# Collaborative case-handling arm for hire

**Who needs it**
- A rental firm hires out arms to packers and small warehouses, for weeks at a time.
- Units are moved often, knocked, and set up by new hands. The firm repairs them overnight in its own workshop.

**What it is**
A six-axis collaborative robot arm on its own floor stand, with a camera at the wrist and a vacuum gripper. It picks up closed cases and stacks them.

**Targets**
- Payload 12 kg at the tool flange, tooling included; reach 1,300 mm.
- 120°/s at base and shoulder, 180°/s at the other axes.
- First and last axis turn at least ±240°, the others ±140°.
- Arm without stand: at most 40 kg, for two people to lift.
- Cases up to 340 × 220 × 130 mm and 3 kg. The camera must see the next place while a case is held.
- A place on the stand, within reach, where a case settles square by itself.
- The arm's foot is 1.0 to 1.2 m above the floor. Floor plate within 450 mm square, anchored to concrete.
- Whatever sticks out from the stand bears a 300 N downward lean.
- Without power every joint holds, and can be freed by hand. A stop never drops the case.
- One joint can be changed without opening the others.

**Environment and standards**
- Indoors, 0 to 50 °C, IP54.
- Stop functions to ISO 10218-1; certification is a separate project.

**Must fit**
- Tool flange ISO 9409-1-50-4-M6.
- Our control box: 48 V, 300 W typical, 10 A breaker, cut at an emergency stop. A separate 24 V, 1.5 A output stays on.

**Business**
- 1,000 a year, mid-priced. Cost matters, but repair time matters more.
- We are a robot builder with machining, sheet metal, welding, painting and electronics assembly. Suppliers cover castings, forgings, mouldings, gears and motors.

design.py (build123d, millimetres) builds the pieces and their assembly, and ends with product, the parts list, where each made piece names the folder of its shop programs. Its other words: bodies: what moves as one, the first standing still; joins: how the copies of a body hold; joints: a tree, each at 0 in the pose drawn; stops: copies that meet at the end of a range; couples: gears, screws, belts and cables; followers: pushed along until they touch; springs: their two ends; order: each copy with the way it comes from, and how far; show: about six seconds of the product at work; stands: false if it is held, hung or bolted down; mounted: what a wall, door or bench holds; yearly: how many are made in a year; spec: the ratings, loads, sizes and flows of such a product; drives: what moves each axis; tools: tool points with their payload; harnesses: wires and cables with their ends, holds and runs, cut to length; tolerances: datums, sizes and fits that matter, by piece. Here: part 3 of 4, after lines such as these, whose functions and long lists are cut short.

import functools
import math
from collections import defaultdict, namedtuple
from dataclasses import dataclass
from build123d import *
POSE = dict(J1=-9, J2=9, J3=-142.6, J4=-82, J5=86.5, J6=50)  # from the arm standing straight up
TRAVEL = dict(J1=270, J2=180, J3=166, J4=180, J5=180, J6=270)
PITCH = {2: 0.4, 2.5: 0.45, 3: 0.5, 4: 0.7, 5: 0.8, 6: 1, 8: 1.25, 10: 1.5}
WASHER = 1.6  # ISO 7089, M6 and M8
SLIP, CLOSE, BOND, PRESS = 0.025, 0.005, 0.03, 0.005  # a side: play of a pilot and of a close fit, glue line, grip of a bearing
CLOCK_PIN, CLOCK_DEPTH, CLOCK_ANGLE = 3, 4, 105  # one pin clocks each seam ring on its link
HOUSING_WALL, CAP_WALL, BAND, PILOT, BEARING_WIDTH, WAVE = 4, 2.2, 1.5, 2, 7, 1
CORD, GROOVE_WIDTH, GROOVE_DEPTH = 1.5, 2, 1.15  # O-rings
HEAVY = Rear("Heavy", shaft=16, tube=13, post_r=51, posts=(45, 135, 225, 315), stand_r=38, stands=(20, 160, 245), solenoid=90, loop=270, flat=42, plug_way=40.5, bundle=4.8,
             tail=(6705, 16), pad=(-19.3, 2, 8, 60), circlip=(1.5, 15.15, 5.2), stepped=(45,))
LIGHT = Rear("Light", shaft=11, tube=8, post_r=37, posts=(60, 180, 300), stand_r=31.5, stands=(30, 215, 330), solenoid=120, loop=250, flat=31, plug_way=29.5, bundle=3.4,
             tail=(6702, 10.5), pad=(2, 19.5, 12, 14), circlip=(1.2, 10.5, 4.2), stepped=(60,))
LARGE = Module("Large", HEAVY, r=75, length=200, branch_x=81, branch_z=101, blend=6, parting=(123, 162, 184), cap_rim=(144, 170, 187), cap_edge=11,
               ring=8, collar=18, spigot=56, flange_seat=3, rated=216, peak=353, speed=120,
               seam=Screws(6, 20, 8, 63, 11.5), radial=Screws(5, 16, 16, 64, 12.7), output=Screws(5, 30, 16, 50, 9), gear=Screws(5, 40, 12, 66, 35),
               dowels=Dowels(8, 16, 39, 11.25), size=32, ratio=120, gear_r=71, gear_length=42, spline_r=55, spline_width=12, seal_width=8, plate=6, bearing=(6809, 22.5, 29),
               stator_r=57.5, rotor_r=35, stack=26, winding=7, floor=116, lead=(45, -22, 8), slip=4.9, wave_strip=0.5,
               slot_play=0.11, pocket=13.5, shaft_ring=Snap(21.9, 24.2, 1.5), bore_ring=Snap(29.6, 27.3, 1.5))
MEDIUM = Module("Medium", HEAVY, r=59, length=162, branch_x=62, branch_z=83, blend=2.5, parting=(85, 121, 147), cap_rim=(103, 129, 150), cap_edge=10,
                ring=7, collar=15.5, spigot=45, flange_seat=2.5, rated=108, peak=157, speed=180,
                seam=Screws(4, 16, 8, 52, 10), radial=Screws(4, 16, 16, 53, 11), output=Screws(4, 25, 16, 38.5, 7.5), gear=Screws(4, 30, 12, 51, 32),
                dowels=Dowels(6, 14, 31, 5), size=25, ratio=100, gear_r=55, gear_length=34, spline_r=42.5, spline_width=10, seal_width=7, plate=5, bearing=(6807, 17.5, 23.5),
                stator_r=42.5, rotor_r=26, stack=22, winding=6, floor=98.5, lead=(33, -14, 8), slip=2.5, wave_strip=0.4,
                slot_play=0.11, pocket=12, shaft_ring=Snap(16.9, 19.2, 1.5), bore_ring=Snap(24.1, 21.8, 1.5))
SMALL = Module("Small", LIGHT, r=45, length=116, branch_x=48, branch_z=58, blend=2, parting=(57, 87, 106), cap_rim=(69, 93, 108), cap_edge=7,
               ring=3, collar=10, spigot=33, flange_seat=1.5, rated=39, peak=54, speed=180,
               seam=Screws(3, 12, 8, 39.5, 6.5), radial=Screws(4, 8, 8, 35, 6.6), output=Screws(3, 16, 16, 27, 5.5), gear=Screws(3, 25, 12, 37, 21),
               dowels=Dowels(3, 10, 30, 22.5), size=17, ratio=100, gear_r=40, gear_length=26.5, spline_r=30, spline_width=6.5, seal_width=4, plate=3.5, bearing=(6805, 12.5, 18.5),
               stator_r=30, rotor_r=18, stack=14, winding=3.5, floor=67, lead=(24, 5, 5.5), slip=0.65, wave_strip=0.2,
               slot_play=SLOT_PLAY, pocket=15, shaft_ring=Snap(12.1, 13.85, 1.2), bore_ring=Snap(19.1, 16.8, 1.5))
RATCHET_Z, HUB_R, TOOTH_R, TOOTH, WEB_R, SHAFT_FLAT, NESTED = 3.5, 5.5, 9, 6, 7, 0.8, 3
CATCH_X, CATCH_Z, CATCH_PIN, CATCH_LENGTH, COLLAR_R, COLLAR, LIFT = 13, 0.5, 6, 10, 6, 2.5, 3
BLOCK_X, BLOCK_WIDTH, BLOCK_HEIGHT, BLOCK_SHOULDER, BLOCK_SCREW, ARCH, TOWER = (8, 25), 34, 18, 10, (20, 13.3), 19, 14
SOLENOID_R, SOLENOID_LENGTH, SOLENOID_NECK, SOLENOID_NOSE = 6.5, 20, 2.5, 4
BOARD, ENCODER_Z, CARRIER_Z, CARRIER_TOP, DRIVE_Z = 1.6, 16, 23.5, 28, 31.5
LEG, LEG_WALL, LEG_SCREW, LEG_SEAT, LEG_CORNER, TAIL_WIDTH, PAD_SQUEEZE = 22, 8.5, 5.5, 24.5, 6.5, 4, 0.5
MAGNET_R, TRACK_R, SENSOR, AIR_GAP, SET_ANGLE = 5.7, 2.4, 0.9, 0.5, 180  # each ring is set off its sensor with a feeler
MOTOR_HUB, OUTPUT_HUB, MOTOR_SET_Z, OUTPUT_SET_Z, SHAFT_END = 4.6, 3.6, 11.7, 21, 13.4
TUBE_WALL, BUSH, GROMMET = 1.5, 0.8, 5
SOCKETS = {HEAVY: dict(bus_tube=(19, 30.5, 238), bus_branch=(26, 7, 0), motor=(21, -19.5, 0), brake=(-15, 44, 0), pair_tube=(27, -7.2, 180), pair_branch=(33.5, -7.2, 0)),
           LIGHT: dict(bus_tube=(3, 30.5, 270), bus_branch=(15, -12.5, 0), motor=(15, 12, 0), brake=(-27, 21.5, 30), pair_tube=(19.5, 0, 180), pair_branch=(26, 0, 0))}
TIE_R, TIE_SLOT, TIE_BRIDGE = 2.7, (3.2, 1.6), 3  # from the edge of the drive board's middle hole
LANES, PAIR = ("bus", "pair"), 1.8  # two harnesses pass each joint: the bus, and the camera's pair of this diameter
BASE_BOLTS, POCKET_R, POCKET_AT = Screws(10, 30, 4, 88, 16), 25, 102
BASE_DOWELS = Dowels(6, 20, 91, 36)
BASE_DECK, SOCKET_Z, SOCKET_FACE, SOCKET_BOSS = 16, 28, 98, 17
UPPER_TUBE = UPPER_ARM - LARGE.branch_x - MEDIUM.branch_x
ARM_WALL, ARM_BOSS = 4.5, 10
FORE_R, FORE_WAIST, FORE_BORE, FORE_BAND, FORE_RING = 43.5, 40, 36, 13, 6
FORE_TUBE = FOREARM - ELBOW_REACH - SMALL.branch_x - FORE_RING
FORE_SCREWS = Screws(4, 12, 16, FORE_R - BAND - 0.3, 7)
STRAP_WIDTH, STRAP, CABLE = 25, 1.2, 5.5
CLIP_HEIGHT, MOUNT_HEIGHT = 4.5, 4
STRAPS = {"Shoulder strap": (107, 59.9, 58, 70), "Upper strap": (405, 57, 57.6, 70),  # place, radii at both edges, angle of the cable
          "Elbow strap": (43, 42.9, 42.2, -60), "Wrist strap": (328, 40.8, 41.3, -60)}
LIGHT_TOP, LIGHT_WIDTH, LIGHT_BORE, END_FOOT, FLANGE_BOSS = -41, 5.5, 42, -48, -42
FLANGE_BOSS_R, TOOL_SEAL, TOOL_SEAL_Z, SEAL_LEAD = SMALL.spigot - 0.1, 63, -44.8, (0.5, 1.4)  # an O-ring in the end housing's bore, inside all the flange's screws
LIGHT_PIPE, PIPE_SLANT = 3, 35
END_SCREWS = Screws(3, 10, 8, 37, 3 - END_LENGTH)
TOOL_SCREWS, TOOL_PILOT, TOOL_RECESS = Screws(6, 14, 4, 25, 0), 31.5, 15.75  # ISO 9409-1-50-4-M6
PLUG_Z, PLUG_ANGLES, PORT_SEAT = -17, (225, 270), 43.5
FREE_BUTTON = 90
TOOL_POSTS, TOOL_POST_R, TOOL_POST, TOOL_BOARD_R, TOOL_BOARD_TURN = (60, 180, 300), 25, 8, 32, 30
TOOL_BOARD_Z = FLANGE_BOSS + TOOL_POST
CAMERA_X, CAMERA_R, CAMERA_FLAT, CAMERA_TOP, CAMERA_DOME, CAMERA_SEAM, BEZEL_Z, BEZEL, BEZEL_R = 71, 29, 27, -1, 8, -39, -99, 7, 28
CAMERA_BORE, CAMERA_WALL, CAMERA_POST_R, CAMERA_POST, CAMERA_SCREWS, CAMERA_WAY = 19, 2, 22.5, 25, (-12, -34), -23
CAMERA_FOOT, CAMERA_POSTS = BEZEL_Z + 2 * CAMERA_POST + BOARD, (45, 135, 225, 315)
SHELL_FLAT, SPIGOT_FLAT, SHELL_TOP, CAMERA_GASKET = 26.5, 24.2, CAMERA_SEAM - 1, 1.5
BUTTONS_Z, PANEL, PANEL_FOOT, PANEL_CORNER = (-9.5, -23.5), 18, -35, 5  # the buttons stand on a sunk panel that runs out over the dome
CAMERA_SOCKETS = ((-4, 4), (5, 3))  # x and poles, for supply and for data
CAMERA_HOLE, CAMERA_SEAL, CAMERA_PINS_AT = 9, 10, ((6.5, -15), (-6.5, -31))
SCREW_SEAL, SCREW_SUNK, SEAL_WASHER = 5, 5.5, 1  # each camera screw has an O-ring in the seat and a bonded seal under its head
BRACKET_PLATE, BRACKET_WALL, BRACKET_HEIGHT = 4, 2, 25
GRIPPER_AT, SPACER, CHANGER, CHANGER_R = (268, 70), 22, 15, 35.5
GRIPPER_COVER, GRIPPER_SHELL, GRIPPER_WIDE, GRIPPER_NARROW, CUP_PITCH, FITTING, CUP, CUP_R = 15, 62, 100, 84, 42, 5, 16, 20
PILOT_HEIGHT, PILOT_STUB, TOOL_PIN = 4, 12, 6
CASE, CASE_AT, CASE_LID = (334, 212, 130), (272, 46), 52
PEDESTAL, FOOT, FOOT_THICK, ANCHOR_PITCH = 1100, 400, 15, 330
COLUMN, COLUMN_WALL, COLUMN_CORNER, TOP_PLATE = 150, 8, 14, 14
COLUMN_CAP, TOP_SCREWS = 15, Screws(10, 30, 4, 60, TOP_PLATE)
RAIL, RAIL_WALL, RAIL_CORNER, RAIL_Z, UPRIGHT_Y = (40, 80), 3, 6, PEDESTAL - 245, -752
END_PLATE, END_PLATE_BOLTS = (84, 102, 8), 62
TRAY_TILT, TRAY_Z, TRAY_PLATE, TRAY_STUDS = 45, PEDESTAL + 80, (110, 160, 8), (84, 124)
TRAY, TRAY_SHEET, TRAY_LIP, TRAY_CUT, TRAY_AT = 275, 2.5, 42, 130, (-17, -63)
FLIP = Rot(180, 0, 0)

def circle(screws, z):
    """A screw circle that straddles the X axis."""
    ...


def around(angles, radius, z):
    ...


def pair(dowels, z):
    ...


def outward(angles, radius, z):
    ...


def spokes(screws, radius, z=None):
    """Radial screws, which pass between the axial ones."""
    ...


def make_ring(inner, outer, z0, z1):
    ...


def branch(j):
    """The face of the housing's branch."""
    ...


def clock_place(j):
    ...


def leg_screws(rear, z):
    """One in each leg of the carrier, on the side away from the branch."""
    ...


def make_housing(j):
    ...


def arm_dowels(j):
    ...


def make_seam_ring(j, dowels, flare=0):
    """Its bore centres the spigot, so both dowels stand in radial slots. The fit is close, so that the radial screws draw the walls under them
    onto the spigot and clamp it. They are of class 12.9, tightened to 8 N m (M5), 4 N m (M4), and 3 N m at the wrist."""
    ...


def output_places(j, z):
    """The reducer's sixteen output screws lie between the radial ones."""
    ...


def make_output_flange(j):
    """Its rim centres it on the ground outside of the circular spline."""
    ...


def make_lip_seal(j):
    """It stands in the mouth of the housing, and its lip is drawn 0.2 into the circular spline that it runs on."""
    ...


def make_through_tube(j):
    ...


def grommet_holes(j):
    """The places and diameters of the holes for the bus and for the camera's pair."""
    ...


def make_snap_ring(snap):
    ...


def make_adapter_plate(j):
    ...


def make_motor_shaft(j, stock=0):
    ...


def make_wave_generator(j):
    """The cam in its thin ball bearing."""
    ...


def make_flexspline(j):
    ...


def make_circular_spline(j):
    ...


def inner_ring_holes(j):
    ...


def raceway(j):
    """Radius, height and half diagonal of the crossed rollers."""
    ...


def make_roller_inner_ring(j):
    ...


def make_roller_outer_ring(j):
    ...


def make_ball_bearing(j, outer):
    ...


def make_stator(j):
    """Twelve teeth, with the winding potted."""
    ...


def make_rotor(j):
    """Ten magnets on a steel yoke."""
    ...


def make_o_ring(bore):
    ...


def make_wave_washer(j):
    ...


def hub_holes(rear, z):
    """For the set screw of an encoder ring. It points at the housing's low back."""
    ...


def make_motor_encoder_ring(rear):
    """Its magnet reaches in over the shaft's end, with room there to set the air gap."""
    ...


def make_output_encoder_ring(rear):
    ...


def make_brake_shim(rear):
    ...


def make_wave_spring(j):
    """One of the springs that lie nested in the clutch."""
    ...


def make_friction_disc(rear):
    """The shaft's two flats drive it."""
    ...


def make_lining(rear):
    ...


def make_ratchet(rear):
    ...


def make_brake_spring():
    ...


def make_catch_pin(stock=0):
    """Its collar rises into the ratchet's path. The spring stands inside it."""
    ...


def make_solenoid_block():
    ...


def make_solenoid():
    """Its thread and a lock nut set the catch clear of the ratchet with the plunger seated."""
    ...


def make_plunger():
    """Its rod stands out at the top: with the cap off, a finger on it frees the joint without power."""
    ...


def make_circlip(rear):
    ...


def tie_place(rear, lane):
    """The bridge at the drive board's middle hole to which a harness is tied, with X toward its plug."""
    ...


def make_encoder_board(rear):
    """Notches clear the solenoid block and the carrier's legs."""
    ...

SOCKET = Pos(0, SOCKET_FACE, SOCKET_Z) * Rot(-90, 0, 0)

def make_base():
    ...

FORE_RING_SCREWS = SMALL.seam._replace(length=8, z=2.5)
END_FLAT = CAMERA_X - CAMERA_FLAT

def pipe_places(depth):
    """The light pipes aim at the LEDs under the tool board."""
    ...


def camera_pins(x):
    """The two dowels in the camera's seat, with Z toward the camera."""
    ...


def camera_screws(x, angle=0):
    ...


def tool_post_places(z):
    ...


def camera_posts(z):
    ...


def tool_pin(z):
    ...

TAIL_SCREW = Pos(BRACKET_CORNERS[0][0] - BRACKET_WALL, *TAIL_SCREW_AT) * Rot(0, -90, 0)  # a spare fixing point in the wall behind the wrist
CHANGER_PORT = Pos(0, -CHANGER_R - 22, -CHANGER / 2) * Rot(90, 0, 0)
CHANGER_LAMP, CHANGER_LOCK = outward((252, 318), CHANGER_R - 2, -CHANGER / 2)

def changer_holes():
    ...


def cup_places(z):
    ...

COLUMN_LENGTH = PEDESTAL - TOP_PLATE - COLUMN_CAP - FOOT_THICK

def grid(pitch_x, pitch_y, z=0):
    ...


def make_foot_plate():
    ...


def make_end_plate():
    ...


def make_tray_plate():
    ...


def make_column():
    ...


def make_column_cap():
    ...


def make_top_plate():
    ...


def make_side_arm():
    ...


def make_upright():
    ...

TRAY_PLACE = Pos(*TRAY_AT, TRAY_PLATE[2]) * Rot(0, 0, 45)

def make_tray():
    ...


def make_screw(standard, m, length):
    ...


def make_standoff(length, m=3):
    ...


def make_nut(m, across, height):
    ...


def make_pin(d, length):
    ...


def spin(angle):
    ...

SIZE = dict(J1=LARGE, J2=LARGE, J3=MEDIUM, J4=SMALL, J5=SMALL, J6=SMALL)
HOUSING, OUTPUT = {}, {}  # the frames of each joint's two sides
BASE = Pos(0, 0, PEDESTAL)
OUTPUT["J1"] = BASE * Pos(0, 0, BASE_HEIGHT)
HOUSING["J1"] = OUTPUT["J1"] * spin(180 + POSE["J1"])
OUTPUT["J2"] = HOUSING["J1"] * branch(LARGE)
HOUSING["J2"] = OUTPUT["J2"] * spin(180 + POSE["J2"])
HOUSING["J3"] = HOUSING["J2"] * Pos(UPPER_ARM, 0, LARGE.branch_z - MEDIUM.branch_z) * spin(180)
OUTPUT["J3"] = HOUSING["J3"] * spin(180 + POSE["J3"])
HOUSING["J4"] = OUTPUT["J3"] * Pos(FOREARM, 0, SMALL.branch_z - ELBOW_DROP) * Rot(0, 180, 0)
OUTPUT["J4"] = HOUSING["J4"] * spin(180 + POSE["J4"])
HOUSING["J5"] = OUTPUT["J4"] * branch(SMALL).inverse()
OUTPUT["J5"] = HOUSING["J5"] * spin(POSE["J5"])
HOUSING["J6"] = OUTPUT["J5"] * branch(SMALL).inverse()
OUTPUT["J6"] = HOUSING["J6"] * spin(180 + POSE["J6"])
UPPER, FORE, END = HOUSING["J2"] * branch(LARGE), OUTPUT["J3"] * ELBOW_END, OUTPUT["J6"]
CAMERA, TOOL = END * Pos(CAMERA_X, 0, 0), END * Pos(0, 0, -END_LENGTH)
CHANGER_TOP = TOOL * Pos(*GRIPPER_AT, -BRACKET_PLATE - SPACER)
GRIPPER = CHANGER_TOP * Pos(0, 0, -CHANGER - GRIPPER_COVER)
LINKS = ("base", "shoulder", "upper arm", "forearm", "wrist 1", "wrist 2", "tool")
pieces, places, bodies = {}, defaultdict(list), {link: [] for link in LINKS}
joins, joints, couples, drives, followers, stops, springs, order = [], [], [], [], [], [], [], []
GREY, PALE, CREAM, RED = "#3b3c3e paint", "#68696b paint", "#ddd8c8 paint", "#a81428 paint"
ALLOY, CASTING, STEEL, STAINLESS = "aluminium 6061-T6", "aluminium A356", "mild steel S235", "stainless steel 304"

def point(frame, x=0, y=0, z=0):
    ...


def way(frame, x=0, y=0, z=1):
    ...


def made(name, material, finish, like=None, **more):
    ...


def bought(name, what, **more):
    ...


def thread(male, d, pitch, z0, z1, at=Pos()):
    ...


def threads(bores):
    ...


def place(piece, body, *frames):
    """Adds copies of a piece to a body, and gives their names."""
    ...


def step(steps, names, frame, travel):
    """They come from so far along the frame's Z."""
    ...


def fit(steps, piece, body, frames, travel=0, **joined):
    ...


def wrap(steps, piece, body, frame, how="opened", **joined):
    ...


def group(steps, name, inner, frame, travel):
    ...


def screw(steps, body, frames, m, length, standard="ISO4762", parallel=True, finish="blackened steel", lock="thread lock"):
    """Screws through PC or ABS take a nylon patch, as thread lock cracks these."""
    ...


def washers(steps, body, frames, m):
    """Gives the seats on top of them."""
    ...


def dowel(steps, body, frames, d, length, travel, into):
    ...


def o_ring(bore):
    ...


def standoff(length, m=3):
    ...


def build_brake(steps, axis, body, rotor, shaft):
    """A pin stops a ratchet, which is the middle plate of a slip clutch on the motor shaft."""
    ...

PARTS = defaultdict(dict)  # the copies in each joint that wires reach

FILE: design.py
def build_module(axis, body, driven):
    """A joint module, built and tested aside. Its housing belongs to body, its output flange to driven."""
    j, at, out, rotor, steps = SIZE[axis], HOUSING[axis], OUTPUT[axis], f"{axis} rotor", []
    rear, size, floor, deep = j.rear, j.name, HOUSING[axis] * Pos(0, 0, j.floor), -j.length
    torque, stator_g, rotor_g = {"Large": (3.9, 860, 340), "Medium": (2, 420, 150), "Small": (0.6, 150, 50)}[size]
    motor = f"frameless servo motor {2 * j.stator_r:g} x {j.stack}, 48 V, {torque} N m, stator and rotor"
    gear = f"strain wave reducer size {j.size}, {j.ratio}:1, hat type, with crossed roller bearing"
    bearing = f"BEARING {j.bearing[0]}" if j is SMALL else f"deep groove ball bearing {j.bearing[0]}-2RS, {2 * j.bearing[1]:g} x {2 * j.bearing[2]:g} x 7"
    steel = dict(material="steel", finish="steel")

    def ball_bearing(z):
        return (place(bought(f"{size} bearing inner ring", bearing, **steel), rotor, at * Pos(0, 0, z))
                + place(bought(f"{size} bearing outer ring", bearing, **steel), body if z > j.flange_top else driven, at * Pos(0, 0, z)))

    def snap_ring(kind, radius, snap):
        return bought(f"{size} {kind} snap ring", f"flat-wire retaining ring for a {2 * radius:g} mm {kind}, {snap.thick} thick", material="spring steel", finish="blackened steel", flexible=True)

    housing = fit(steps, made(f"{size} housing", CASTING, GREY, inside="aluminium"), body, at)
    stator = fit(steps, bought(f"{size} stator", motor, finish="copper", grams=stator_g), body, at, deep, glue=housing)
    cartridge = []
    plate = fit(cartridge, made(f"{size} adapter plate", ALLOY, "aluminium"), body, at)
    fit(cartridge, o_ring(2 * j.plate_seal - CORD), body, at * Pos(0, 0, j.gear_top + GROOVE_DEPTH - CORD / 2), -20)
    upper = ball_bearing(j.upper_bearing)
    step(cartridge, upper, at, -20)
    fit(cartridge, snap_ring("bore", j.bearing[2], j.bore_ring), body, at * Pos(0, 0, j.upper_bearing - j.bore_ring.thick), -20, snap=plate)
    shaft = fit(cartridge, made(f"{size} motor shaft", "alloy steel 42CrMo4", "steel"), rotor, at, deep, press=upper[0])
    fit(cartridge, snap_ring("shaft", j.bearing[1], j.shaft_ring), rotor, at * Pos(0, 0, j.bearing_top), 80, snap=shaft)
    magnets = fit(cartridge, bought(f"{size} rotor", motor, finish="steel", grams=rotor_g), rotor, at, 80, glue=shaft)
    group(steps, f"{axis} shaft", cartridge, at, deep)
    wave = place(bought(f"{size} wave generator", gear, **steel), rotor, at)
    flex = place(bought(f"{size} flexspline", gear, **steel), body, at)
    rigid = place(bought(f"{size} circular spline", gear, **steel), driven, out)
    step(steps, wave + flex + rigid + place(bought(f"{size} crossed roller outer ring", gear, **steel), body, at)
         + place(bought(f"{size} crossed roller inner ring", gear, threads=threads(inner_ring_holes(j)), **steel), driven, out), at, -80)
    screw(steps, body, [at * p * FLIP for p in circle(j.gear, j.gear.z)], j.gear.m, j.gear.length)
    fit(steps, bought(f"{size} lip seal", f"radial shaft seal {2 * j.spline_r:g} x {2 * j.gear_r:g} x {j.seal_width}, low friction, without spring", material="rubber NBR", finish="black rubber"),
        body, at * Pos(0, 0, j.flange_top + PILOT + 0.3), -30, press=housing)
    lower = ball_bearing(j.lower_bearing)
    step(steps, lower, at, -30)
    joins.extend([[wave[0], shaft, "press"], [lower[0], shaft, "press"], [upper[1], plate, "glue"]])
    output = []
    flange = fit(output, made(f"{size} output flange", "aluminium 7075-T6", "aluminium"), driven, out)
    tube = fit(output, made(f"{size} through tube", ALLOY, "aluminium"), driven, out, 30, press=flange)
    dowel(output, driven, [out * p for p in pair(j.dowels, -PILOT)], *j.dowels[:2], -20, flange)
    fit(output, bought(f"{size} wave washer", f"bearing preload wave washer {2 * j.bearing[2]:g}, free height 2", material="spring steel", finish="blackened steel", flexible=True),
        driven, out * Pos(0, 0, j.lower_bearing - WAVE), -deep)
    fit(output, o_ring(2 * j.flange_seal - CORD), driven, out * Pos(0, 0, j.flange_top - GROOVE_DEPTH + CORD / 2), -deep)
    group(steps, f"{axis} output", output, at, deep)
    screw(steps, driven, [out * p * FLIP for p in output_places(j, j.output.z)], j.output.m, j.output.length)

    build_brake(steps, axis, body, rotor, shaft)

    def encoder_ring(side, on, bore, z):
        fit(steps, bought(f"{rear.name} {side} encoder ring", f"absolute encoder nonius ring, 32 pole pairs, on a hub with bore {2 * bore:g} H7", material="steel", finish="blackened steel",
                          threads=[thread(False, 2, PITCH[2], 0, bore - rear.shaft - MAGNET_R, hub_holes(rear, z)[0].at)]), on, floor, 80)

    # Both rings slide on their seats. With the board in place each is pushed against a feeler on its sensor, and then locked.
    encoder_ring("motor", rotor, rear.shaft, MOTOR_SET_Z)
    fit(steps, standoff(ENCODER_Z), body, [floor * p for p in around(rear.stands, rear.stand_r, 0)], 80)
    encoder = fit(steps, made(f"{rear.name} encoder board", "FR4", "green plastic"), body, floor * Pos(0, 0, ENCODER_Z), 80)
    screw(steps, body, [floor * p for p in around(rear.stands, rear.stand_r, ENCODER_Z + BOARD)], 3, 8)
    encoder_ring("output", driven, rear.journal, OUTPUT_SET_Z)
    for on, seat, z in ((rotor, rear.shaft - SHAFT_FLAT, MOTOR_SET_Z), (driven, rear.journal - CLOSE, OUTPUT_SET_Z)):
        screw(steps, on, [floor * outward([SET_ANGLE], seat + 5, z)[0]], 2, 5, "ISO4026")

    # The bearing centres the carrier on the tube before its screws are tightened, so that the tube is not forced.
    tail, thin = [], f"thin deep groove ball bearing {rear.tail[0]}-ZZ, {2 * rear.journal:g} x {2 * rear.tail[1]:g} x {TAIL_WIDTH}"
    carrier = fit(tail, made(f"{rear.name} carrier", ALLOY, "aluminium"), body, floor)
    races = [fit([], bought(f"{rear.name} tube bearing {side} ring", thin, **steel), on, floor * Pos(0, 0, CARRIER_Z)) for side, on in (("inner", driven), ("outer", body))]
    step(tail, races, floor, -30)
    joins.append([races[1], carrier, "glue"])
    fit(tail, bought(f"{rear.name} gap pad", "soft thermal gap pad {} x {} x 4, 3 W/mK, self-adhesive".format(*rear.pad[2:]), material="silicone", finish="#8fa6c4 plastic"),
        body, floor * Pos(*rear.pad[:2], CARRIER_TOP), 10, glue=carrier)
    group(steps, f"{axis} carrier", tail, floor, 90)
    screw(steps, body, [floor * p for p in leg_screws(rear, LEG_SEAT)], 3, 30)
    fit(steps, bought(f"{rear.name} tube bush", f"flanged nylon bush for a {2 * rear.bore:g} mm bore", material="PA6", finish="white plastic"), driven, floor * Pos(0, 0, CARRIER_TOP), 60, press=tube)
    grommet = fit(steps, bought(f"{size} grommet", f"slit cable grommet {2 * rear.bore:g} mm, holes {j.bundle} and {PAIR}", material="rubber NBR", finish="black rubber"), driven, out, -20, press=tube)
    drive = fit(steps, made(f"{rear.name} drive board", "FR4", "green plastic"), body, floor * Pos(0, 0, DRIVE_Z), 70)
    if j.own_posts:
        screw(steps, body, [floor * p for p in around(rear.posts, rear.post_r, DRIVE_Z + BOARD)], 3, 8)
    post = fit(steps, standoff(j.cap_post, j.cap_m), body, [at * p for p in around(rear.posts, j.cap_post_r, j.cap_seat - j.cap_post)], 80)
    PARTS[axis].update(housing=housing, stator=stator, encoder=encoder, drive=drive, post=post, grommet=grommet, solenoid=f"Solenoid-{len(places['Solenoid'])}")

    on, moves = sorted((body, driven), key=LINKS.index)
    joints.insert(int(axis[1]) - 1, dict(name=axis, type="hinge", on=on, moves=moves, at=point(at, z=raceway(j)[1]), axis=way(at),
                                         range=[-TRAVEL[axis] - POSE[axis], TRAVEL[axis] - POSE[axis]]))
    joints.append(dict(name=rotor, type="hinge", on=body, moves=rotor, at=point(at, z=j.upper_bearing), axis=way(at)))
    couples.append(dict(follows=rotor, drive=axis, ratio=j.ratio + 1 if moves == driven else -j.ratio - 1, between=wave + (rigid if moves == driven else flex), unit=True))
    # The ratings are the reducer's limits for mean and for repeated peak torque; the motor gives more.
    drives.append(dict(joint=axis, by=[stator, magnets], rated=j.rated, peak=j.peak, speed=j.speed, brake=True))
    return steps


def seam_ring(steps, j, body, frame, piece=None, screws=None):
    pinned, screws = [], screws or j.seam
    name = fit(pinned, piece or made(f"{j.name} seam ring", ALLOY, "aluminium"), body, frame)
    dowel(pinned, body, frame * clock_place(j) * Pos(0, 0, -CLOCK_DEPTH), CLOCK_PIN, 2 * CLOCK_DEPTH, -10, name)
    group(steps, f"pinned {name}", pinned, frame, 20)
    screw(steps, body, [frame * p for p in circle(screws, screws.z)], screws.m, screws.length)
    return name


MOUNTS = {}


def tie_mounts(steps, body, arm, frame, near, far):
    """One for the bus and one for the camera's pair, within a finger's reach of each end of an arm. near and far: radius and z."""
    piece = bought("Tie mount", "self-adhesive cable tie mount 12 x 12, flexible", material="PA6", finish="white plastic")
    for end, (radius, z), travel in (("near", near, -120), ("far", far, 120)):
        for lane, at in zip(LANES, around((0, 22.5), radius, z)):
            MOUNTS[body, lane, end] = fit(steps, piece, body, frame * at, travel, glue=arm), frame * at


def close_seam(j, body, frame, collar, band=None, steps=order):
    """Radial screws draw the ring onto the spigot, and a rubber band covers them. Two dowels in the ring's ledge clock the seam, and carry what torque its grip doesn't."""
    screw(steps, body, [frame * p for p in spokes(j.radial, j.radial.radius)], j.radial.m, j.radial.length, parallel=False)
    return wrap(steps, made(band or f"{j.name} band", "rubber NBR", "#111113 plastic"), body, frame, press=collar)  # held by its stretch


def close_cap(axis, body):
    j, at, steps = SIZE[axis], HOUSING[axis], []
    cap = fit(steps, made(f"{j.name} cap", "PC-ABS", "#38393b plastic"), body, at)
    fit(steps, made(f"{j.name} cap gasket", "rubber EPDM", "#bdbcb6 plastic"), body, at, -20, glue=cap)
    group(order, f"{axis} cap", steps, at, 80)
    screw(order, body, [at * p for p in around(j.rear.posts, j.cap_post_r, j.cap_seat + 2)], j.cap_m, 8, lock="nylon patch")


# Pedestal: MIG welded, then powder coated with the column cap's top masked. The robot's seat is a turned plate that is screwed on.
foot = fit(order, made("Foot plate", STEEL, CREAM), "base", Pos())
column = fit(order, made("Column", STEEL, CREAM), "base", Pos(0, 0, FOOT_THICK), 20, weld=foot)
fit(order, made("Column cap", STEEL, CREAM), "base", Pos(0, 0, FOOT_THICK + COLUMN_LENGTH), 20, weld=column)
SEAT = Pos(0, 0, PEDESTAL - TOP_PLATE)
last = fit(order, made("Top plate", ALLOY, "aluminium"), "base", SEAT, 20)
screw(order, "base", [SEAT * p for p in circle(TOP_SCREWS, TOP_SCREWS.z)], TOP_SCREWS.m, TOP_SCREWS.length, finish="steel")
dowel(order, "base", [BASE * p for p in pair(BASE_DOWELS, -BASE_DOWELS.length / 2)], *BASE_DOWELS[:2], 20, last)
side, tray = [], []
RAIL_FACE, TRAY_SEAT = Pos(0, -COLUMN / 2, RAIL_Z) * Rot(90, 0, 0), Pos(0, UPRIGHT_Y, TRAY_Z) * Rot(-TRAY_TILT, 0, 0)
last = fit(side, made("End plate", STEEL, CREAM), "base", RAIL_FACE)
last = fit(side, made("Side arm", STEEL, CREAM), "base", RAIL_FACE * Pos(0, 0, END_PLATE[2]), 20, weld=last)
last = fit(side, made("Upright", STEEL, CREAM), "base", Pos(0, UPRIGHT_Y, RAIL_Z), 90, weld=last)
fit(side, made("Tray plate", STEEL, CREAM), "base", TRAY_SEAT, 20, weld=last)
group(order, "side arm", side, RAIL_FACE, 20)

screw(order, "base", washers(order, "base", [RAIL_FACE * p for p in grid(END_PLATE_BOLTS, END_PLATE_BOLTS, END_PLATE[2])], 8), 8, 20, "ISO4017", finish="zinc steel")
last = fit(tray, made("Tray", STAINLESS, "chrome"), "base", TRAY_SEAT * TRAY_PLACE)
fit(tray, bought("Tray stud", "STUD M6x20"), "base", [TRAY_SEAT * p * FLIP for p in grid(*TRAY_STUDS, TRAY_PLATE[2] + TRAY_SHEET)], -20, press=last)
group(order, "tray", tray, TRAY_SEAT, 20)
fit(order, bought("Tray nut", "ISO4032 M6"), "base", washers(order, "base", [TRAY_SEAT * p * FLIP for p in grid(*TRAY_STUDS)], 6), 10)

# Base, shoulder and upper arm
fit(order, made("Base", CASTING, PALE), "base", BASE, 20)
fit(order, bought("Base washer", "ISO7089 M10"), "base", [BASE * p for p in circle(BASE_BOLTS, BASE_BOLTS.z)], 60)
screw(order, "base", [BASE * p for p in circle(BASE_BOLTS, BASE_BOLTS.z + 2)], 10, 30, finish="steel")
inlet = fit(order, bought("Base socket", "M23 hybrid panel socket with a swivel shell, eight contacts of 8 A, two screened pairs and an earth contact", finish="blackened steel", grams=60,
                          threads=[thread(True, 20, 1.5, 0, -14)]), "base", BASE * SOCKET, 30)
SEAM = {}
collar = seam_ring(order, LARGE, "base", OUTPUT["J1"])
module = build_module("J1", "shoulder", "base")
last = seam_ring(module, LARGE, "shoulder", OUTPUT["J2"])
group(module, "J2 module", build_module("J2", "upper arm", "shoulder"), HOUSING["J2"], 30)
SEAM["J2"] = close_seam(LARGE, "shoulder", OUTPUT["J2"], last, steps=module)
group(order, "shoulder", module, HOUSING["J1"], 30)
SEAM["J1"] = close_seam(LARGE, "base", OUTPUT["J1"], collar)
collar = seam_ring(order, LARGE, "upper arm", UPPER, made("Shoulder ring", ALLOY, GREY))
pinned = []
upper_arm = fit(pinned, made("Upper arm", CASTING, GREY), "upper arm", UPPER)
for j, end in ((LARGE, UPPER), (MEDIUM, HOUSING["J3"] * branch(MEDIUM))):
    dowel(pinned, "upper arm", [end * p for p in pair(arm_dowels(j), -PILOT)], *arm_dowels(j)[:2], -20, upper_arm)
tie_mounts(pinned, "upper arm", upper_arm, UPPER, (LARGE.spigot - ARM_BOSS, 18), (MEDIUM.spigot - ARM_BOSS, UPPER_TUBE - 16))
group(order, "pinned upper arm", pinned, UPPER, 30)
SEAM["shoulder"] = close_seam(LARGE, "upper arm", UPPER, collar, "Shoulder band")
module = build_module("J3", "upper arm", "forearm")
collar = seam_ring(module, MEDIUM, "upper arm", HOUSING["J3"] * branch(MEDIUM), made("Upper arm ring", ALLOY, GREY))
group(order, "J3 module", module, UPPER, 30)
SEAM["upper arm"] = close_seam(MEDIUM, "upper arm", HOUSING["J3"] * branch(MEDIUM), collar)

# Elbow and forearm
bend, tied = [], []
last = fit(bend, made("Elbow", CASTING, "#4c4d4e paint"), "forearm", OUTPUT["J3"])
forearm = fit(tied, made("Forearm", ALLOY, GREY), "forearm", FORE, glue=last)  # retaining compound fills the spigot's play
tie_mounts(tied, "forearm", forearm, FORE, (FORE_BORE - 0.5, 60), (FORE_BORE - 0.5, FORE_TUBE - 60))
group(bend, "wired forearm", tied, FORE, 40)
screw(bend, "forearm", [FORE * p for p in spokes(FORE_SCREWS, FORE_SCREWS.radius)], FORE_SCREWS.m, FORE_SCREWS.length, "ISO10642", parallel=False)
collar = seam_ring(bend, MEDIUM, "forearm", OUTPUT["J3"])
group(order, "elbow", bend, OUTPUT["J3"], -30)
close_seam(MEDIUM, "forearm", OUTPUT["J3"], collar)
module, WRIST = build_module("J4", "forearm", "wrist 1"), HOUSING["J4"] * branch(SMALL)
seam_ring(module, SMALL, "forearm", WRIST, made("Forearm ring", ALLOY, GREY), FORE_RING_SCREWS)
group(order, "J4 module", module, FORE, 40)
FORE_END = FORE * Pos(0, 0, FORE_TUBE) * FLIP
screw(order, "forearm", [FORE_END * p for p in spokes(FORE_SCREWS, FORE_SCREWS.radius)], FORE_SCREWS.m, FORE_SCREWS.length, "ISO10642", parallel=False)
for end in (FORE, FORE_END):
    SEAM["J3"] = wrap(order, made("Forearm band", "rubber NBR", "#111113 plastic"), "forearm", end, press=forearm)  # held by its stretch

# Wrist
for before, axis, body, driven in (("J4", "J5", "wrist 1", "wrist 2"), ("J5", "J6", "wrist 2", "tool")):
    module = build_module(axis, body, driven)
    collar = seam_ring(module, SMALL, body, OUTPUT[before])
    group(order, f"{axis} module", module, OUTPUT[before], -20)
    SEAM[before] = close_seam(SMALL, body, OUTPUT[before], collar)

# End module and camera
module, flange, bezel = [], [], []
fine = [thread(True, 8, 0.75, 0, -12)]
button = bought("Push button", "sealed push button 8 mm, 24 V 0.1 A, solder lugs", finish="chrome", grams=4, threads=fine)
last = fit(module, made("End housing", ALLOY, "#c4c4c2 paint"), "tool", END)
collar = seam_ring(module, SMALL, "tool", END)
for name, poles, at in zip(("Digital", "Analogue"), (8, 5), outward(PLUG_ANGLES, PORT_SEAT, PLUG_Z)):
    fit(module, bought(f"{name} socket", f"sealed M8 panel socket, {poles} poles, 1.5 A, solder cups", finish="zinc steel", grams=6,
                       threads=[thread(True, 10, 0.75, 0, -12), thread(False, 8, 1, 1, -5)]), "tool", END * at, 20)
    fit(module, bought("Socket cap", "screw cap for an M8 socket", material="PA6", finish="black plastic", threads=[thread(True, 8, 1, 1, -4)]), "tool", END * at, 20)
for at in pipe_places(9.3):
    fit(module, bought("Light pipe", f"acrylic light pipe {LIGHT_PIPE} x 8", material="acrylic", finish="clear"), "tool", END * at, 15, glue=last)
fit(module, button, "tool", END * outward([FREE_BUTTON], PORT_SEAT, PLUG_Z)[0], 20)
dowel(module, "tool", [END * at for at in camera_pins(END_FLAT - CLOCK_DEPTH)], CLOCK_PIN, 2 * CLOCK_DEPTH, 10, last)
fit(module, o_ring(CAMERA_SEAL), "tool", END * outward([0], END_FLAT - GROOVE_DEPTH + CORD / 2, CAMERA_WAY)[0], 10)
fit(module, o_ring(SCREW_SEAL), "tool", [END * at for at in camera_screws(END_FLAT - GROOVE_DEPTH + CORD / 2)], 10)
step(module, place(made("Camera head", ALLOY, "#c4c4c2 paint"), "tool", CAMERA), CAMERA * Rot(0, 90, 0), 20)
fit(module, bought("Bonded seal", "bonded seal washer M4, 4.1 x 7 x 1, steel with an NBR lip", material="steel", finish="zinc steel"), "tool", [CAMERA * at for at in camera_screws(CAMERA_R - SCREW_SUNK)], 10)
screw(module, "tool", [CAMERA * at for at in camera_screws(CAMERA_R - SCREW_SUNK + SEAL_WASHER)], 4, 60)
fit(module, button, "tool", [CAMERA * outward([270], CAMERA_FLAT, z)[0] for z in BUTTONS_Z], 20)
fit(module, made("Light ring", "PC", "#cdbdf5 plastic"), "tool", END * Pos(0, 0, LIGHT_TOP), -20, glue=last)
tool_flange = fit(flange, made("Tool flange", "aluminium 7075-T6", "aluminium"), "tool", END)
fit(flange, o_ring(TOOL_SEAL), "tool", END * Pos(0, 0, TOOL_SEAL_Z), 20)
fit(flange, standoff(TOOL_POST), "tool", [END * p for p in tool_post_places(FLANGE_BOSS)], 20)
TOOL_BOARD = END * Pos(0, 0, TOOL_BOARD_Z) * spin(TOOL_BOARD_TURN)
fit(flange, made("Tool board", "FR4", "green plastic"), "tool", TOOL_BOARD, 20)
screw(flange, "tool", [END * p for p in tool_post_places(TOOL_BOARD_Z + BOARD)], 3, 8)
group(module, "tool flange", flange, END, -50)
screw(module, "tool", [END * p * FLIP for p in circle(END_SCREWS, END_SCREWS.z)], 3, END_SCREWS.length, "ISO10642")
group(order, "end module", module, END, -20)
SEAM["J6"] = close_seam(SMALL, "tool", END, collar)
hanging = lambda z: [CAMERA * p * FLIP for p in camera_posts(z)]
fit(order, standoff(CAMERA_POST), "tool", hanging(CAMERA_FOOT), 20)
fit(order, bought("Camera module", "5 megapixel autofocus camera module with ring light, single-pair Ethernet, 24 V 3 W", finish="black plastic", grams=28),
    "tool", CAMERA * Pos(0, 0, CAMERA_FOOT - CAMERA_POST), -20)
fit(order, standoff(CAMERA_POST), "tool", hanging(BEZEL_Z + CAMERA_POST), 40)
fit(order, made("Camera gasket", "foam", "#8c8c8a plastic"), "tool", CAMERA * Pos(0, 0, CAMERA_SEAM - CAMERA_GASKET), -70)
FRONT = CAMERA * Pos(0, 0, BEZEL_Z) * FLIP
last = fit(bezel, made("Camera bezel", "PC", "#e2dcc0 plastic"), "tool", FRONT)
fit(bezel, bought("Camera window", "glass disc 20 x 1", material="glass", finish="clear"), "tool", FRONT * Pos(0, 0, BEZEL - CAMERA_WALL - 2), -10, glue=last)
fit(bezel, made("Camera shell", "PC-ABS", "#b4b3b0 plastic"), "tool", CAMERA, 10, glue=last)
group(order, "bezel", bezel, FRONT, 70)
screw(order, "tool", hanging(BEZEL_Z - 2), 3, 8, lock="nylon patch")
for axis, body in zip(SIZE, ("shoulder", "upper arm", "upper arm", "forearm", "wrist 1", "wrist 2")):
    close_cap(axis, body)

# Tooling: the bracket's wall is TIG welded round its plate.
bracket = []
last = fit(bracket, made("Bracket plate", "aluminium 5052-H32", RED), "tool", TOOL * Pos(0, 0, -BRACKET_PLATE))
fit(bracket, made("Bracket wall", "aluminium 5052-H32", RED), "tool", TOOL, -30, weld=last)
dowel(bracket, "tool", TOOL * tool_pin(-7), TOOL_PIN, 12, 20, last)
for at in (TOOL, TOOL * Pos(*GRIPPER_AT, -BRACKET_PLATE) * FLIP):
    fit(bracket, made("Bracket pilot", ALLOY, "aluminium"), "tool", at, 20, press=last)
screw(bracket, "tool", washers(bracket, "tool", [TOOL * TAIL_SCREW], 6), 6, TOOL_SCREWS.length, finish="steel")
fit(bracket, bought("Bracket nut", "ISO4035 M6"), "tool", TOOL * TAIL_SCREW * Pos(0, 0, -BRACKET_WALL) * FLIP, 12)
group(order, "bracket", bracket, TOOL, -70)
screw(order, "tool", washers(order, "tool", [TOOL * p * FLIP for p in circle(TOOL_SCREWS, -BRACKET_PLATE)], 6), 6, TOOL_SCREWS.length, finish="steel")
pinned = []
last = fit(pinned, made("Changer spacer", ALLOY, "black paint"), "tool", CHANGER_TOP * Pos(0, 0, SPACER))
dowel(pinned, "tool", CHANGER_TOP * tool_pin(-BRACKET_PLATE), TOOL_PIN, SPACER + 2 * BRACKET_PLATE, 40, last)
group(order, "spacer", pinned, TOOL, -30)
kit = "electric vacuum gripper VGC10 with quick changer and four 40 mm suction cups, 24 V 1.5 A, 80% vacuum"
step(order, place(bought("Tool changer", kit, finish="#27414f paint", grams=130, threads=threads(changer_holes())), "tool", CHANGER_TOP)
     + place(bought("Gripper plug", kit, finish="#5b8fb5 plastic", grams=12), "tool", CHANGER_TOP * CHANGER_PORT)
     + place(bought("Changer lamp", kit, finish="#39b4ff plastic", grams=0.1), "tool", CHANGER_TOP * CHANGER_LAMP)
     + place(bought("Gripper cover", kit, finish="black plastic", grams=130), "tool", CHANGER_TOP * Pos(0, 0, -CHANGER))
     + place(bought("Gripper body", kit, finish="aluminium", grams=684), "tool", GRIPPER)
     + place(bought("Cup fitting", kit, finish="steel", grams=6), "tool", *[GRIPPER * p for p in cup_places(-GRIPPER_SHELL)])
     + place(bought("Suction cup", kit, material="silicone", finish="white plastic", grams=5), "tool", *[GRIPPER * p for p in cup_places(-GRIPPER_SHELL - FITTING)]), TOOL, -30)
screw(order, "tool", [TOOL * Pos(*GRIPPER_AT) * p for p in circle(TOOL_SCREWS, 0)], 6, 35, "ISO7380", finish="steel")
CUP_FACE = -BRACKET_PLATE - SPACER - CHANGER - GRIPPER_COVER - GRIPPER_SHELL - FITTING - CUP
STRAP_AT = {}
for name, (along, _, _, angle) in STRAPS.items():
    body, tube, frame = ("upper arm", "Upper arm-1", UPPER) if len(STRAP_AT) < 2 else ("forearm", forearm, FORE)
    STRAP_AT[name] = frame * Pos(0, 0, along) * spin(angle)
    wrap(order, bought(name, f"hook-and-loop cable strap 25 mm ({name.lower()})", material="fabric", finish="#131316 plastic", grams=8), body, STRAP_AT[name], "wound", tie=tube)  # closed by hook and loop
CLIP_AT = {"Bracket plate-1": TOOL * Pos(126, 58, CLIP_HEIGHT) * spin(10) * Rot(0, -90, 0),
           column: Pos(20, COLUMN / 2 + CLIP_HEIGHT, PEDESTAL - 95) * Rot(0, 50, 0) * spin(90)}
for (on, at), body in zip(CLIP_AT.items(), ("tool", "base")):
    step(order, [fit([], bought("Cable clip", "self-adhesive cable clip 5.5 mm", material="PA6", finish="black plastic"), body, at, glue=on)], at * Rot(0, 90, 0), 15)
# Vacuum holds the case on the cups.
fit(order, bought("First aid case", "empty first aid case", material="PP", finish="#e6c00a plastic", grams=650, prop=True), "tool", TOOL * Pos(*CASE_AT, CUP_FACE), -20)


# ================================================================ wiring
BUS = {rear: (*["+48V"] * poles, "CANH", *["GND"] * poles, "CANL") for rear, poles in ((HEAVY, 4), (LIGHT, 2))}
PHASES, ENCODER_PINS = ("U", "V", "W"), ("+12V", "GND", "SCK", "MISO", "MOSI", "CS_MOTOR", "CS_OUTPUT")
DIGITAL_PINS, ANALOGUE_PINS = ("TOOL_24V", "TOOL_24V", "DI0", "DI1", "DI2", "DO0", "DO1", "DO2", "GND", "GND"), ("AUX_24V", "DI3", "DO3", "AI0", "GND")
PAIR_PINS, BRAKE_HOLD = ("CAM_P", "CAM_N", "EARTH"), 0.17
CAMERA_PINS, BUTTON_PINS = ("+24V", "+24V", "GND", "GND"), ("FREE", "GND", "POINT", "GND", "VISION", "GND")
COLOURS = {"+48V": "red", "+24V": "orange", "TOOL_24V": "orange", "AUX_24V": "orange", "+12V": "red", "GND": "black", "CANH": "yellow", "CANL": "green", "U": "brown", "V": "grey", "W": "blue",
           "CAM_P": "blue", "EARTH": "pink"}
# Cut lengths: motor leads and brake leads of each size, and the other runs by name
LEADS = {"Large": (77, 24), "Medium": (62, 24), "Small": (55, 21)}
# From the plug to the tie, and on to the grommet
TUBE_RUNS = {"Large": dict(bus=(8, 170), pair=(7, 168)), "Medium": dict(bus=(8, 148), pair=(7, 149)), "Small": dict(bus=(8.5, 111), pair=(3.2, 107))}
LENGTHS = {"Encoders": 26, "Inlet bus": 55, "Inlet pair": 60, "Base bus": 150, "Base pair": 150, "Shoulder bus": 95, "Shoulder pair": 95,
           "Upper arm bus": (140, 475, 110), "Upper arm pair": (140, 475, 110), "Elbow bus": 110, "Elbow pair": 110, "Forearm bus": (105, 325, 135), "Forearm pair": (105, 325, 130),
           "Wrist bus": 65, "Wrist pair": 65, "Tool bus": 66, "Tool pair": 66, "Camera data": 115,
           "Digital socket": 47, "Analogue socket": 20, "Free button": 21, "Camera supply": 100, "Camera buttons": 37, "Point button": 34, "Vision button": 30}

# 48 V from the control box (6 A usual, 10 A without end, 31 A for seconds): base socket, then drive to drive through each joint's tube, then the tool board.
#   Each pole has four AWG20 wires and contacts up to the elbow, and two beyond it. Both bear the 10 A of the box's breaker; the brake leads and the tool board have fuses of their own.
#   The stop button has the drives stop the arm, then opens the box's contactors. With the rail dead the springs set the brakes, at any speed. Each is freed by hand under its cap.
#   A guard input stops the arm with this rail on. In each joint two channels then watch it stand: the drive's controller and a monitor.
#   Both read both encoders, the box's safety telegram and each other's sign of life. Either alone takes the torque off and sets the brake, and the other reads its switches back.
#   Mains and the braking shunt are in the box. The socket's shell earths the base through the screen of the box's cable.
# 12 V 0.3 A and 3.3 V 0.3 A: made on each drive board for the controller, the gate drivers (through the monitor's switch), the monitor and the encoder board, which make their own 3.3 and 5 V.
# 24 V and 3.3 V: made on the tool board for camera, light ring, controller and the two tool sockets: 1.5 A through a switch that opens on overload, and 0.1 A through a resettable fuse.
# Each motor: its board's three half bridges, by the motor leads.
# Each brake solenoid (0.6 A for 0.1 s, then 0.17 A): between the monitor's high-side switch and the controller's low-side switch, by the brake leads.
# Each pair of encoders: its board's SPI, by the encoder lead. They read one turn; the drives of J1 and J6 store which turn it is.
# The camera's Ethernet is 100BASE-T1, which is made for an unscreened 100 ohm twisted pair; no screen would bear the wrist's twist. An earth wire goes with it from the base socket to the camera.
# Bus and pair are loose fine-stranded wires, in one length for each joint and each arm, with plugs at both ends: any joint comes off alone.
# Buttons and tool sockets: the tool board's inputs and outputs. Gripper: 24 V 1.5 A and RS-485 from the box, by the outer cable; a stop leaves it on. There is no fan.
harnesses = []


def plug(board, number, **more):
    return dict(board=board, ref=f"J{number}", **more)


def leads(copy, frame, pitch, by="lead"):
    """The wires or solder lugs of a unit. They leave along the frame's Z."""
    return dict(on=copy, by=by, at=point(frame), out=way(frame), row=way(frame, 0, 1, 0), pitch=pitch)


def wire(net, first, second, size, amps, start="a"):
    return [net, f"{start}.{first}", f"b.{second}", f"{size} {COLOURS.get(net, 'white')}", amps]


def straight(nets, size, amps):
    return [wire(net, k, k, size, amps) for k, net in enumerate(nets, 1)]


def harness(name, after, a, run, b, wires, cover="twisted", **more):
    harnesses.append(dict(name=name, after=after, ends=dict(a=a, b=b), wires=wires, runs=[dict(via=["a", *run, "b"], cover=cover)], **more))


def gap(j, y):
    """The middle of the cable way between the boards and the housing's wall."""
    return (max(j.rear.flat + 1, math.sqrt((j.stator_r + 4.5) ** 2 - y * y)) + math.sqrt(j.room ** 2 - y * y)) / 2, y


def branch_way(axis, y):
    """From the mouth of a joint's branch up to its drive board."""
    j, at = SIZE[axis], HOUSING[axis]
    return [point(at, *gap(j, y), j.floor + z) for z in (2, DRIVE_Z - 4)]


def on_mounts(body, lane, d):
    ends = {end: MOUNTS[body, lane, end] for end in ("near", "far")}
    return {end: dict(tie=mount, at=point(at, -MOUNT_HEIGHT - (d if lane == "bus" else PAIR) / 2), along=way(at)) for end, (mount, at) in ends.items()}


def board_end(axis, lane, side, **more):
    """A socket of a drive board, and its pins."""
    number, pins = (1, BUS[SIZE[axis].rear]) if lane == "bus" else (6, PAIR_PINS[::1 if side == "tube" else -1])
    return plug(PARTS[axis]["drive"], number + (side == "branch"), keyed="the lead from the tube is tied, and reaches its own socket only", **more), pins


def free_end(mate, body, frame, pins, **more):
    """One half of a plug pair between two harnesses, and its pins. Its wires leave along the frame's Z."""
    rows = f"1x{len(pins)}" if pins is PAIR_PINS else f"2x{len(pins) // 2}"
    return dict(by=f"Micro-Fit {rows}", mates=mate, body=body, at=point(frame), out=way(frame), row=way(frame, 0, 1, 0), **more), pins


def link(name, after, first, run, second, amps, gauge=20, **more):
    """Joins the pins of the same net. amps and gauge are those of the 48 V poles."""
    (a, pins_a), (b, pins_b), wires = first, second, []
    for net in dict.fromkeys(pins_a):
        pairs = list(zip(*([k for k, other in enumerate(nets, 1) if other == net] for nets in (pins_a, pins_b))))
        size, load = (f"AWG{gauge} PTFE flex", amps / len(pairs)) if net in ("+48V", "GND") else ("AWG26 PTFE flex", 0.05)
        wires += [wire(net, *ends, size, load) for ends in pairs]
    harness(name, after, a, run, b, wires, **more)


def tube_link(name, axis, lane, run, far, amps, gauge=20):
    """It belongs to its module, tied to the drive board and gripped by the grommet: it twists between these two, and not at a plug.
    Its contacts are threaded up the tube on the bench, and get their housing over the board. The plug on its tail passes every opening."""
    j, parts, out = SIZE[axis], PARTS[axis], OUTPUT[axis]
    board, (to_tie, to_grommet), (y, d) = HOUSING[axis] * Pos(0, 0, j.floor + DRIVE_Z + BOARD), TUBE_RUNS[j.name][lane], grommet_holes(j)[lane]
    tie = board * tie_place(j.rear, lane)
    holds = dict(tie=dict(tie=parts["drive"], at=point(tie, z=d / 2 + 0.5), along=way(tie, 1, 0, 0)), grommet=dict(by=parts["grommet"], at=point(out, 0, y, GROMMET / 2), along=way(out)))
    link(f"{name} {lane}", parts["post"], board_end(axis, lane, "tube", fitted_in_place=True), [to_tie, "tie", to_grommet, point(tie, d / 2 + 0.5 - TIE_R - j.rear.bore, 0, -10), "grommet", *run],
         far, amps, gauge, holds=holds)


def tail(axis, lane, seam):
    """The last of a harness: the way up a joint's branch, and the end there."""
    return branch_way(axis, SOCKETS[SIZE[axis].rear][f"{lane}_branch"][1]), board_end(axis, lane, "branch", after=SEAM[seam])


for axis, j in SIZE.items():
    at, parts, rear = HOUSING[axis], PARTS[axis], j.rear
    (size, amps), (motor_lead, brake_lead) = {"Large": (16, 12), "Medium": (18, 9), "Small": (20, 3.5)}[j.name], LEADS[j.name]
    harness(f"{axis} motor", parts["post"], leads(parts["stator"], at * Pos(*j.lead[:2], j.stator_top), 1.4),
            [motor_lead, point(at, *j.lead[:2], j.floor + 1), point(at, *gap(j, SOCKETS[rear]["motor"][1]), j.floor + CARRIER_Z)],
            plug(parts["drive"], 3, fitted_in_place=True), straight(PHASES, f"AWG{size} PTFE flex", amps))
    coil = at * spin(rear.solenoid) * Pos(rear.shaft + CATCH_X + SOLENOID_R, 0, j.floor + BLOCK_HEIGHT + SOLENOID_LENGTH) * Rot(0, 90, 0)
    harness(f"{axis} brake", parts["post"], leads(parts["solenoid"], coil, 1.25), [brake_lead], plug(parts["drive"], 5), straight(("COIL", "BRAKE"), "AWG28 PTFE", BRAKE_HOLD))
    harness(f"{axis} encoders", parts["encoder"], plug(parts["encoder"], 1), [LENGTHS["Encoders"], point(at * spin(rear.loop), rear.post_r + 1.5, 0, j.floor + CARRIER_TOP - 1)],
            plug(parts["drive"], 4, after=parts["drive"]), straight(ENCODER_PINS, "AWG30 PTFE", 0.06), "bonded")

INLET = BASE * SOCKET * Pos(0, 0, -14) * FLIP
for lane, aside, heavy, light in (("bus", 0, BUS[HEAVY], BUS[LIGHT]), ("pair", 1, PAIR_PINS, PAIR_PINS)):
    length = lambda name: LENGTHS[f"{name} {lane}"]
    # The base socket gets its short leads on the bench, and they get their housings in the open base. J1 plugs onto them as it is set on the base.
    plugs = INLET * Pos(4 - 18 * aside, 0, 62)
    link(f"Inlet {lane}", inlet, (leads(inlet, INLET * Pos(-6 * aside, 0), 1.6, "solder"), heavy), [length("Inlet")], free_end(f"Base {lane}.b", "base", plugs * FLIP, heavy, fitted_in_place=True), 9)
    tube_link("Base", "J1", lane, [length("Base"), point(BASE, 25 - 55 * aside, -35, SOCKET_Z - 6)], free_end(f"Inlet {lane}.b", "base", plugs, heavy, after="@shoulder"), 9)
    points, far = tail("J1", lane, "J2")
    tube_link("Shoulder", "J2", lane, [length("Shoulder"), *points], far, 8)
    (start, near), (points, far), (first, second, third) = tail("J2", lane, "shoulder"), tail("J3", lane, "upper arm"), length("Upper arm")
    link(f"Upper arm {lane}", MOUNTS["upper arm", "pair", "far"][0], near, [first, *start[::-1], "near", second, "far", third, *points], far, 6, holds=on_mounts("upper arm", lane, HEAVY.bundle))
    # J3 plugs onto the forearm's harnesses in the mouth of the elbow.
    plugs = OUTPUT["J3"] * Pos(28, 20 * aside - 10, -45) * Rot(0, 110, 0)
    tube_link("Elbow", "J3", lane, [length("Elbow")], free_end(f"Forearm {lane}.a", "forearm", plugs * FLIP, light, after="@elbow"), 4)
    (points, far), (first, second, third) = tail("J4", lane, "J3"), length("Forearm")
    link(f"Forearm {lane}", MOUNTS["forearm", "pair", "far"][0], free_end(f"Elbow {lane}.b", "forearm", plugs, light), [first, "near", second, "far", third, *points], far, 4,
         holds=on_mounts("forearm", lane, LIGHT.bundle))
    for number, axis, following, amps in ((1, "J4", "J5", 3), (2, "J5", "J6", 2)):
        points, far = tail(following, lane, axis)
        tube_link(f"Wrist {number}", axis, lane, [length("Wrist"), *points], far, amps)
    tube_link("Tool", "J6", lane, [length("Tool")], (plug("Tool board-1", 7, keyed="by colour"), light[::-1]) if aside else (plug("Tool board-1", 1), light), 1, gauge=22)

through_neck = lambda y, z=0: [point(END, SMALL.spigot, y, CAMERA_WAY + z), point(CAMERA, -CAMERA_BORE, y, CAMERA_WAY + z)]
supply, data = (dict(on="Camera module-1", by=f"JST GH {poles}", at=point(CAMERA, x, 0, CAMERA_FOOT - CAMERA_POST + 4), out=way(CAMERA), row=way(CAMERA, 0, 1, 0)) for x, poles in CAMERA_SOCKETS)
inward = lambda frame, angle, radius, z: frame * outward([angle], radius - 12, z)[0] * FLIP
# Two wires share each of the digital socket's supply contacts.
digital = [wire(net, min(max(k - 1, 1), 8), k, "AWG28 PTFE", 0.75 if DIGITAL_PINS.count(net) > 1 else 0.1) for k, net in enumerate(DIGITAL_PINS, 1)]
for name, angle, number, wires in zip(("Digital socket", "Analogue socket"), PLUG_ANGLES, (2, 6), (digital, straight(ANALOGUE_PINS, "AWG28 PTFE", 0.1))):
    harness(name, "@tool flange", leads(f"{name}-1", inward(END, angle, PORT_SEAT, PLUG_Z), 0.8, "solder"), [LENGTHS[name]], plug("Tool board-1", number), wires)
harness("Free button", "@tool flange", leads("Push button-1", inward(END, FREE_BUTTON, PORT_SEAT, PLUG_Z), 3, "solder"), [LENGTHS["Free button"]], plug("Tool board-1", 4),
        straight(BUTTON_PINS[:2], "AWG30 PTFE", 0.01))
harness("Camera supply", "@tool flange", plug("Tool board-1", 3), [LENGTHS["Camera supply"], *through_neck(2.2, -1), point(CAMERA, -4, 8, CAMERA_SCREWS[1])],
        supply | dict(after="Camera module-1"), straight(CAMERA_PINS, "AWG28 PTFE", 0.08))
harness("Camera data", "@tool flange", plug("Tool board-1", 8, keyed="by colour"), [LENGTHS["Camera data"], *through_neck(0, 2.2), point(CAMERA, 2, 7, CAMERA_SCREWS[1])],
        data | dict(after="Camera module-1"), straight(PAIR_PINS, "AWG26 PTFE flex", 0.05))
harnesses.append(dict(
    name="Camera buttons", after="@tool flange",
    ends={"b": plug("Tool board-1", 5, fitted_in_place=True), **{net: leads(f"Push button-{k + 2}", inward(CAMERA, 270, CAMERA_FLAT, z), 3, "solder") for k, (net, z) in enumerate(zip(("point", "vision"), BUTTONS_Z))}},
    holds={"fork": dict(at=point(CAMERA, -CAMERA_BORE - 2, -2.2, CAMERA_WAY - 1), along=way(CAMERA, 1, 0, 0))},
    runs=[["b", LENGTHS["Camera buttons"], "fork"], ["fork", LENGTHS["Point button"], "point"], ["fork", LENGTHS["Vision button"], "vision"]],
    wires=[wire(net, k % 2 + 1, k + 1, "AWG30 PTFE", 0.01, ("point", "vision")[k // 2]) for k, net in enumerate(BUTTON_PINS[2:])]))

# The gripper's cable runs outside, with a slack loop at the wrist, the elbow and the shoulder.
PLUG_END = CHANGER_TOP * CHANGER_PORT * Pos(30, 0, 12) * Rot(0, 90, 0)
under_bracket = [point(TOOL, *p) for p in ((326, 32, -35), (308, 82, -34), (258, 101, -26), (205, 88, -16), (170, 74, -2))]
wrist_loop = [[-95, -385, 1456], [-132, -351, 1361], [-157, -313, 1262], [-136, -306, 1219], [-61, -319, 1269], [-21, -318, 1341], [-40, -284, 1436], [-58, -215, 1525]]
forearm_loop = [[-81, -6, 1611], [-92, 103, 1567], [-95, 155, 1558], [-58, 169, 1567], [-25, 123, 1629], [-25, 45, 1702], [-25, 22, 1752]]
elbow_loop = [[-20, 150, 1830], [-70, 260, 1880], [-125, 220, 1840]]
shoulder_loop = [[-175, 150, 1310], [-211, 178, 1161], [-212, 183, 1033], [-168, 168, 928], [-107, 134, 905], [-49, 105, 949]]
harnesses.append(dict(
    name="Gripper cable", after="Cable clip-2",
    ends=dict(a=dict(on="Tool changer-1", drawn="Gripper plug-1", by="M8 8", at=point(PLUG_END), out=way(PLUG_END)),
              b=dict(by="open", at=point(CLIP_AT[column], z=40), out=way(CLIP_AT[column], z=-1))),
    holds={**{name: dict(by=f"{name}-1", at=point(at, max(STRAPS[name][1:3]) + CABLE / 2 + 0.1), along=way(at)) for name, at in STRAP_AT.items()},
           **{name: dict(by=f"Cable clip-{k}", at=point(at), along=way(at)) for k, name, at in zip((1, 2), ("bracket", "column"), CLIP_AT.values())}},
    runs=[["a", 325, *under_bracket, "bracket", 980, *wrist_loop, "Wrist strap", 620, *forearm_loop, "Elbow strap", 500, *elbow_loop,
           "Upper strap", 300, "Shoulder strap", 1050, *shoulder_loop, "column", 40, "b"]],
    cables=[{"kind": "8x0.25 robot cable", "d": CABLE, "from": "a", "to": "b", "amps": 1.5}]))


def copies(name, piece):
    return [at * piece for at in places[name]]


if __name__ == "__main__":
    assembly = Compound(children=[
        *copies("Foot plate", make_foot_plate()),  # Foot plate
        *copies("Column", make_column()),  # Column
        *copies("Column cap", make_column_cap()),  # Column cap
        *copies("Top plate", make_top_plate()),  # Top plate
        *copies("Cap screw M10x30, thread lock", make_screw("ISO4762", 10, 30)),  # Cap screw M10x30, thread lock

        *copies("Dowel 6x20", make_pin(6, 20)),  # Dowel 6x20
        *copies("End plate", make_end_plate()),  # End plate
        *copies("Side arm", make_side_arm()),  # Side arm
        *copies("Upright", make_upright()),  # Upright
        *copies("Tray plate", make_tray_plate()),  # Tray plate
        *copies("Washer M8", make_ring(4.2, 8, 0, WASHER)),  # Washer M8
        *copies("Hexagon bolt M8x20, thread lock", make_screw("ISO4017", 8, 20)),  # Hexagon bolt M8x20, thread lock
        *copies("Tray", make_tray()),  # Tray
        *copies("Tray stud", make_ring(0, 3, 0, 20)),  # Tray stud
        *copies("Washer M6", make_ring(3.2, 6, 0, WASHER)),  # Washer M6
        *copies("Tray nut", make_nut(6, 10, 5.2)),  # Tray nut
        *copies("Base", make_base()),  # Base
        *copies("Base washer", make_ring(5.25, 10, 0, 2)),  # Base washer
        *copies("Large seam ring", make_seam_ring(LARGE, LARGE.dowels)),  # Large seam ring
        *copies("Dowel 3x8", make_pin(3, 8)),  # Dowel 3x8
        *copies("Cap screw M6x20, thread lock", make_screw("ISO4762", 6, 20)),  # Cap screw M6x20, thread lock
        *copies("Large housing", make_housing(LARGE)),  # Large housing
        *copies("Large stator", make_stator(LARGE)),  # Large stator
        *copies("Large adapter plate", make_adapter_plate(LARGE)),  # Large adapter plate
        *copies("O-ring 118.5", make_o_ring(118.5)),  # O-ring 118.5
        *copies("Large bearing inner ring", make_ball_bearing(LARGE, outer=False)),  # Large bearing inner ring
        *copies("Large bearing outer ring", make_ball_bearing(LARGE, outer=True)),  # Large bearing outer ring
        *copies("Large bore snap ring", make_snap_ring(LARGE.bore_ring)),  # Large bore snap ring
        *copies("Large motor shaft", make_motor_shaft(LARGE)),  # Large motor shaft
        *copies("Large shaft snap ring", make_snap_ring(LARGE.shaft_ring)),  # Large shaft snap ring
        *copies("Large rotor", make_rotor(LARGE)),  # Large rotor
        *copies("Large wave generator", make_wave_generator(LARGE)),  # Large wave generator
        *copies("Large flexspline", make_flexspline(LARGE)),  # Large flexspline
        *copies("Large circular spline", make_circular_spline(LARGE)),  # Large circular spline
        *copies("Large crossed roller outer ring", make_roller_outer_ring(LARGE)),  # Large crossed roller outer ring
        *copies("Large crossed roller inner ring", make_roller_inner_ring(LARGE)),  # Large crossed roller inner ring
        *copies("Cap screw M5x40, thread lock", make_screw("ISO4762", 5, 40)),  # Cap screw M5x40, thread lock
        *copies("Large lip seal", make_lip_seal(LARGE)),  # Large lip seal
        *copies("Large output flange", make_output_flange(LARGE)),  # Large output flange
        *copies("Large through tube", make_through_tube(LARGE)),  # Large through tube
        *copies("Dowel 8x16", make_pin(8, 16)),  # Dowel 8x16
        *copies("Large wave washer", make_wave_washer(LARGE)),  # Large wave washer
        *copies("O-ring 84.5", make_o_ring(84.5)),  # O-ring 84.5
        *copies("Cap screw M5x30, thread lock", make_screw("ISO4762", 5, 30)),  # Cap screw M5x30, thread lock
        *copies("Heavy brake shim", make_brake_shim(HEAVY)),  # Heavy brake shim
        *copies("Large brake wave spring 4.9 N m", make_wave_spring(LARGE)),  # Large brake wave spring 4.9 N m
        *copies("Heavy friction disc", make_friction_disc(HEAVY)),  # Heavy friction disc
        *copies("Heavy lining", make_lining(HEAVY)),  # Heavy lining
        *copies("Heavy ratchet", make_ratchet(HEAVY)),  # Heavy ratchet
        *copies("Heavy circlip", make_circlip(HEAVY)),  # Heavy circlip
        *copies("Brake spring", make_brake_spring()),  # Brake spring
        *copies("Catch pin", make_catch_pin()),  # Catch pin
        *copies("Solenoid block", make_solenoid_block()),  # Solenoid block
        *copies("Solenoid", make_solenoid()),  # Solenoid
        *copies("Solenoid plunger", make_plunger()),  # Solenoid plunger
        *copies("Solenoid nut", make_nut(8, 10, 2)),  # Solenoid nut
        *copies("Cap screw M4x16, thread lock", make_screw("ISO4762", 4, 16)),  # Cap screw M4x16, thread lock
        *copies("Heavy motor encoder ring", make_motor_encoder_ring(HEAVY)),  # Heavy motor encoder ring
        *copies("Standoff M3x16, thread lock", make_standoff(16, 3)),  # Standoff M3x16, thread lock
        *copies("Heavy encoder board", make_encoder_board(HEAVY)),  # Heavy encoder board
        *copies("Cap screw M3x8, thread lock", make_screw("ISO4762", 3, 8)),  # Cap screw M3x8, thread lock
        *copies("Heavy output encoder ring", make_output_encoder_ring(HEAVY)),  # Heavy output encoder ring
        *copies("Set screw M2x5, thread lock", make_screw("ISO4026", 2, 5)),  # Set screw M2x5, thread lock
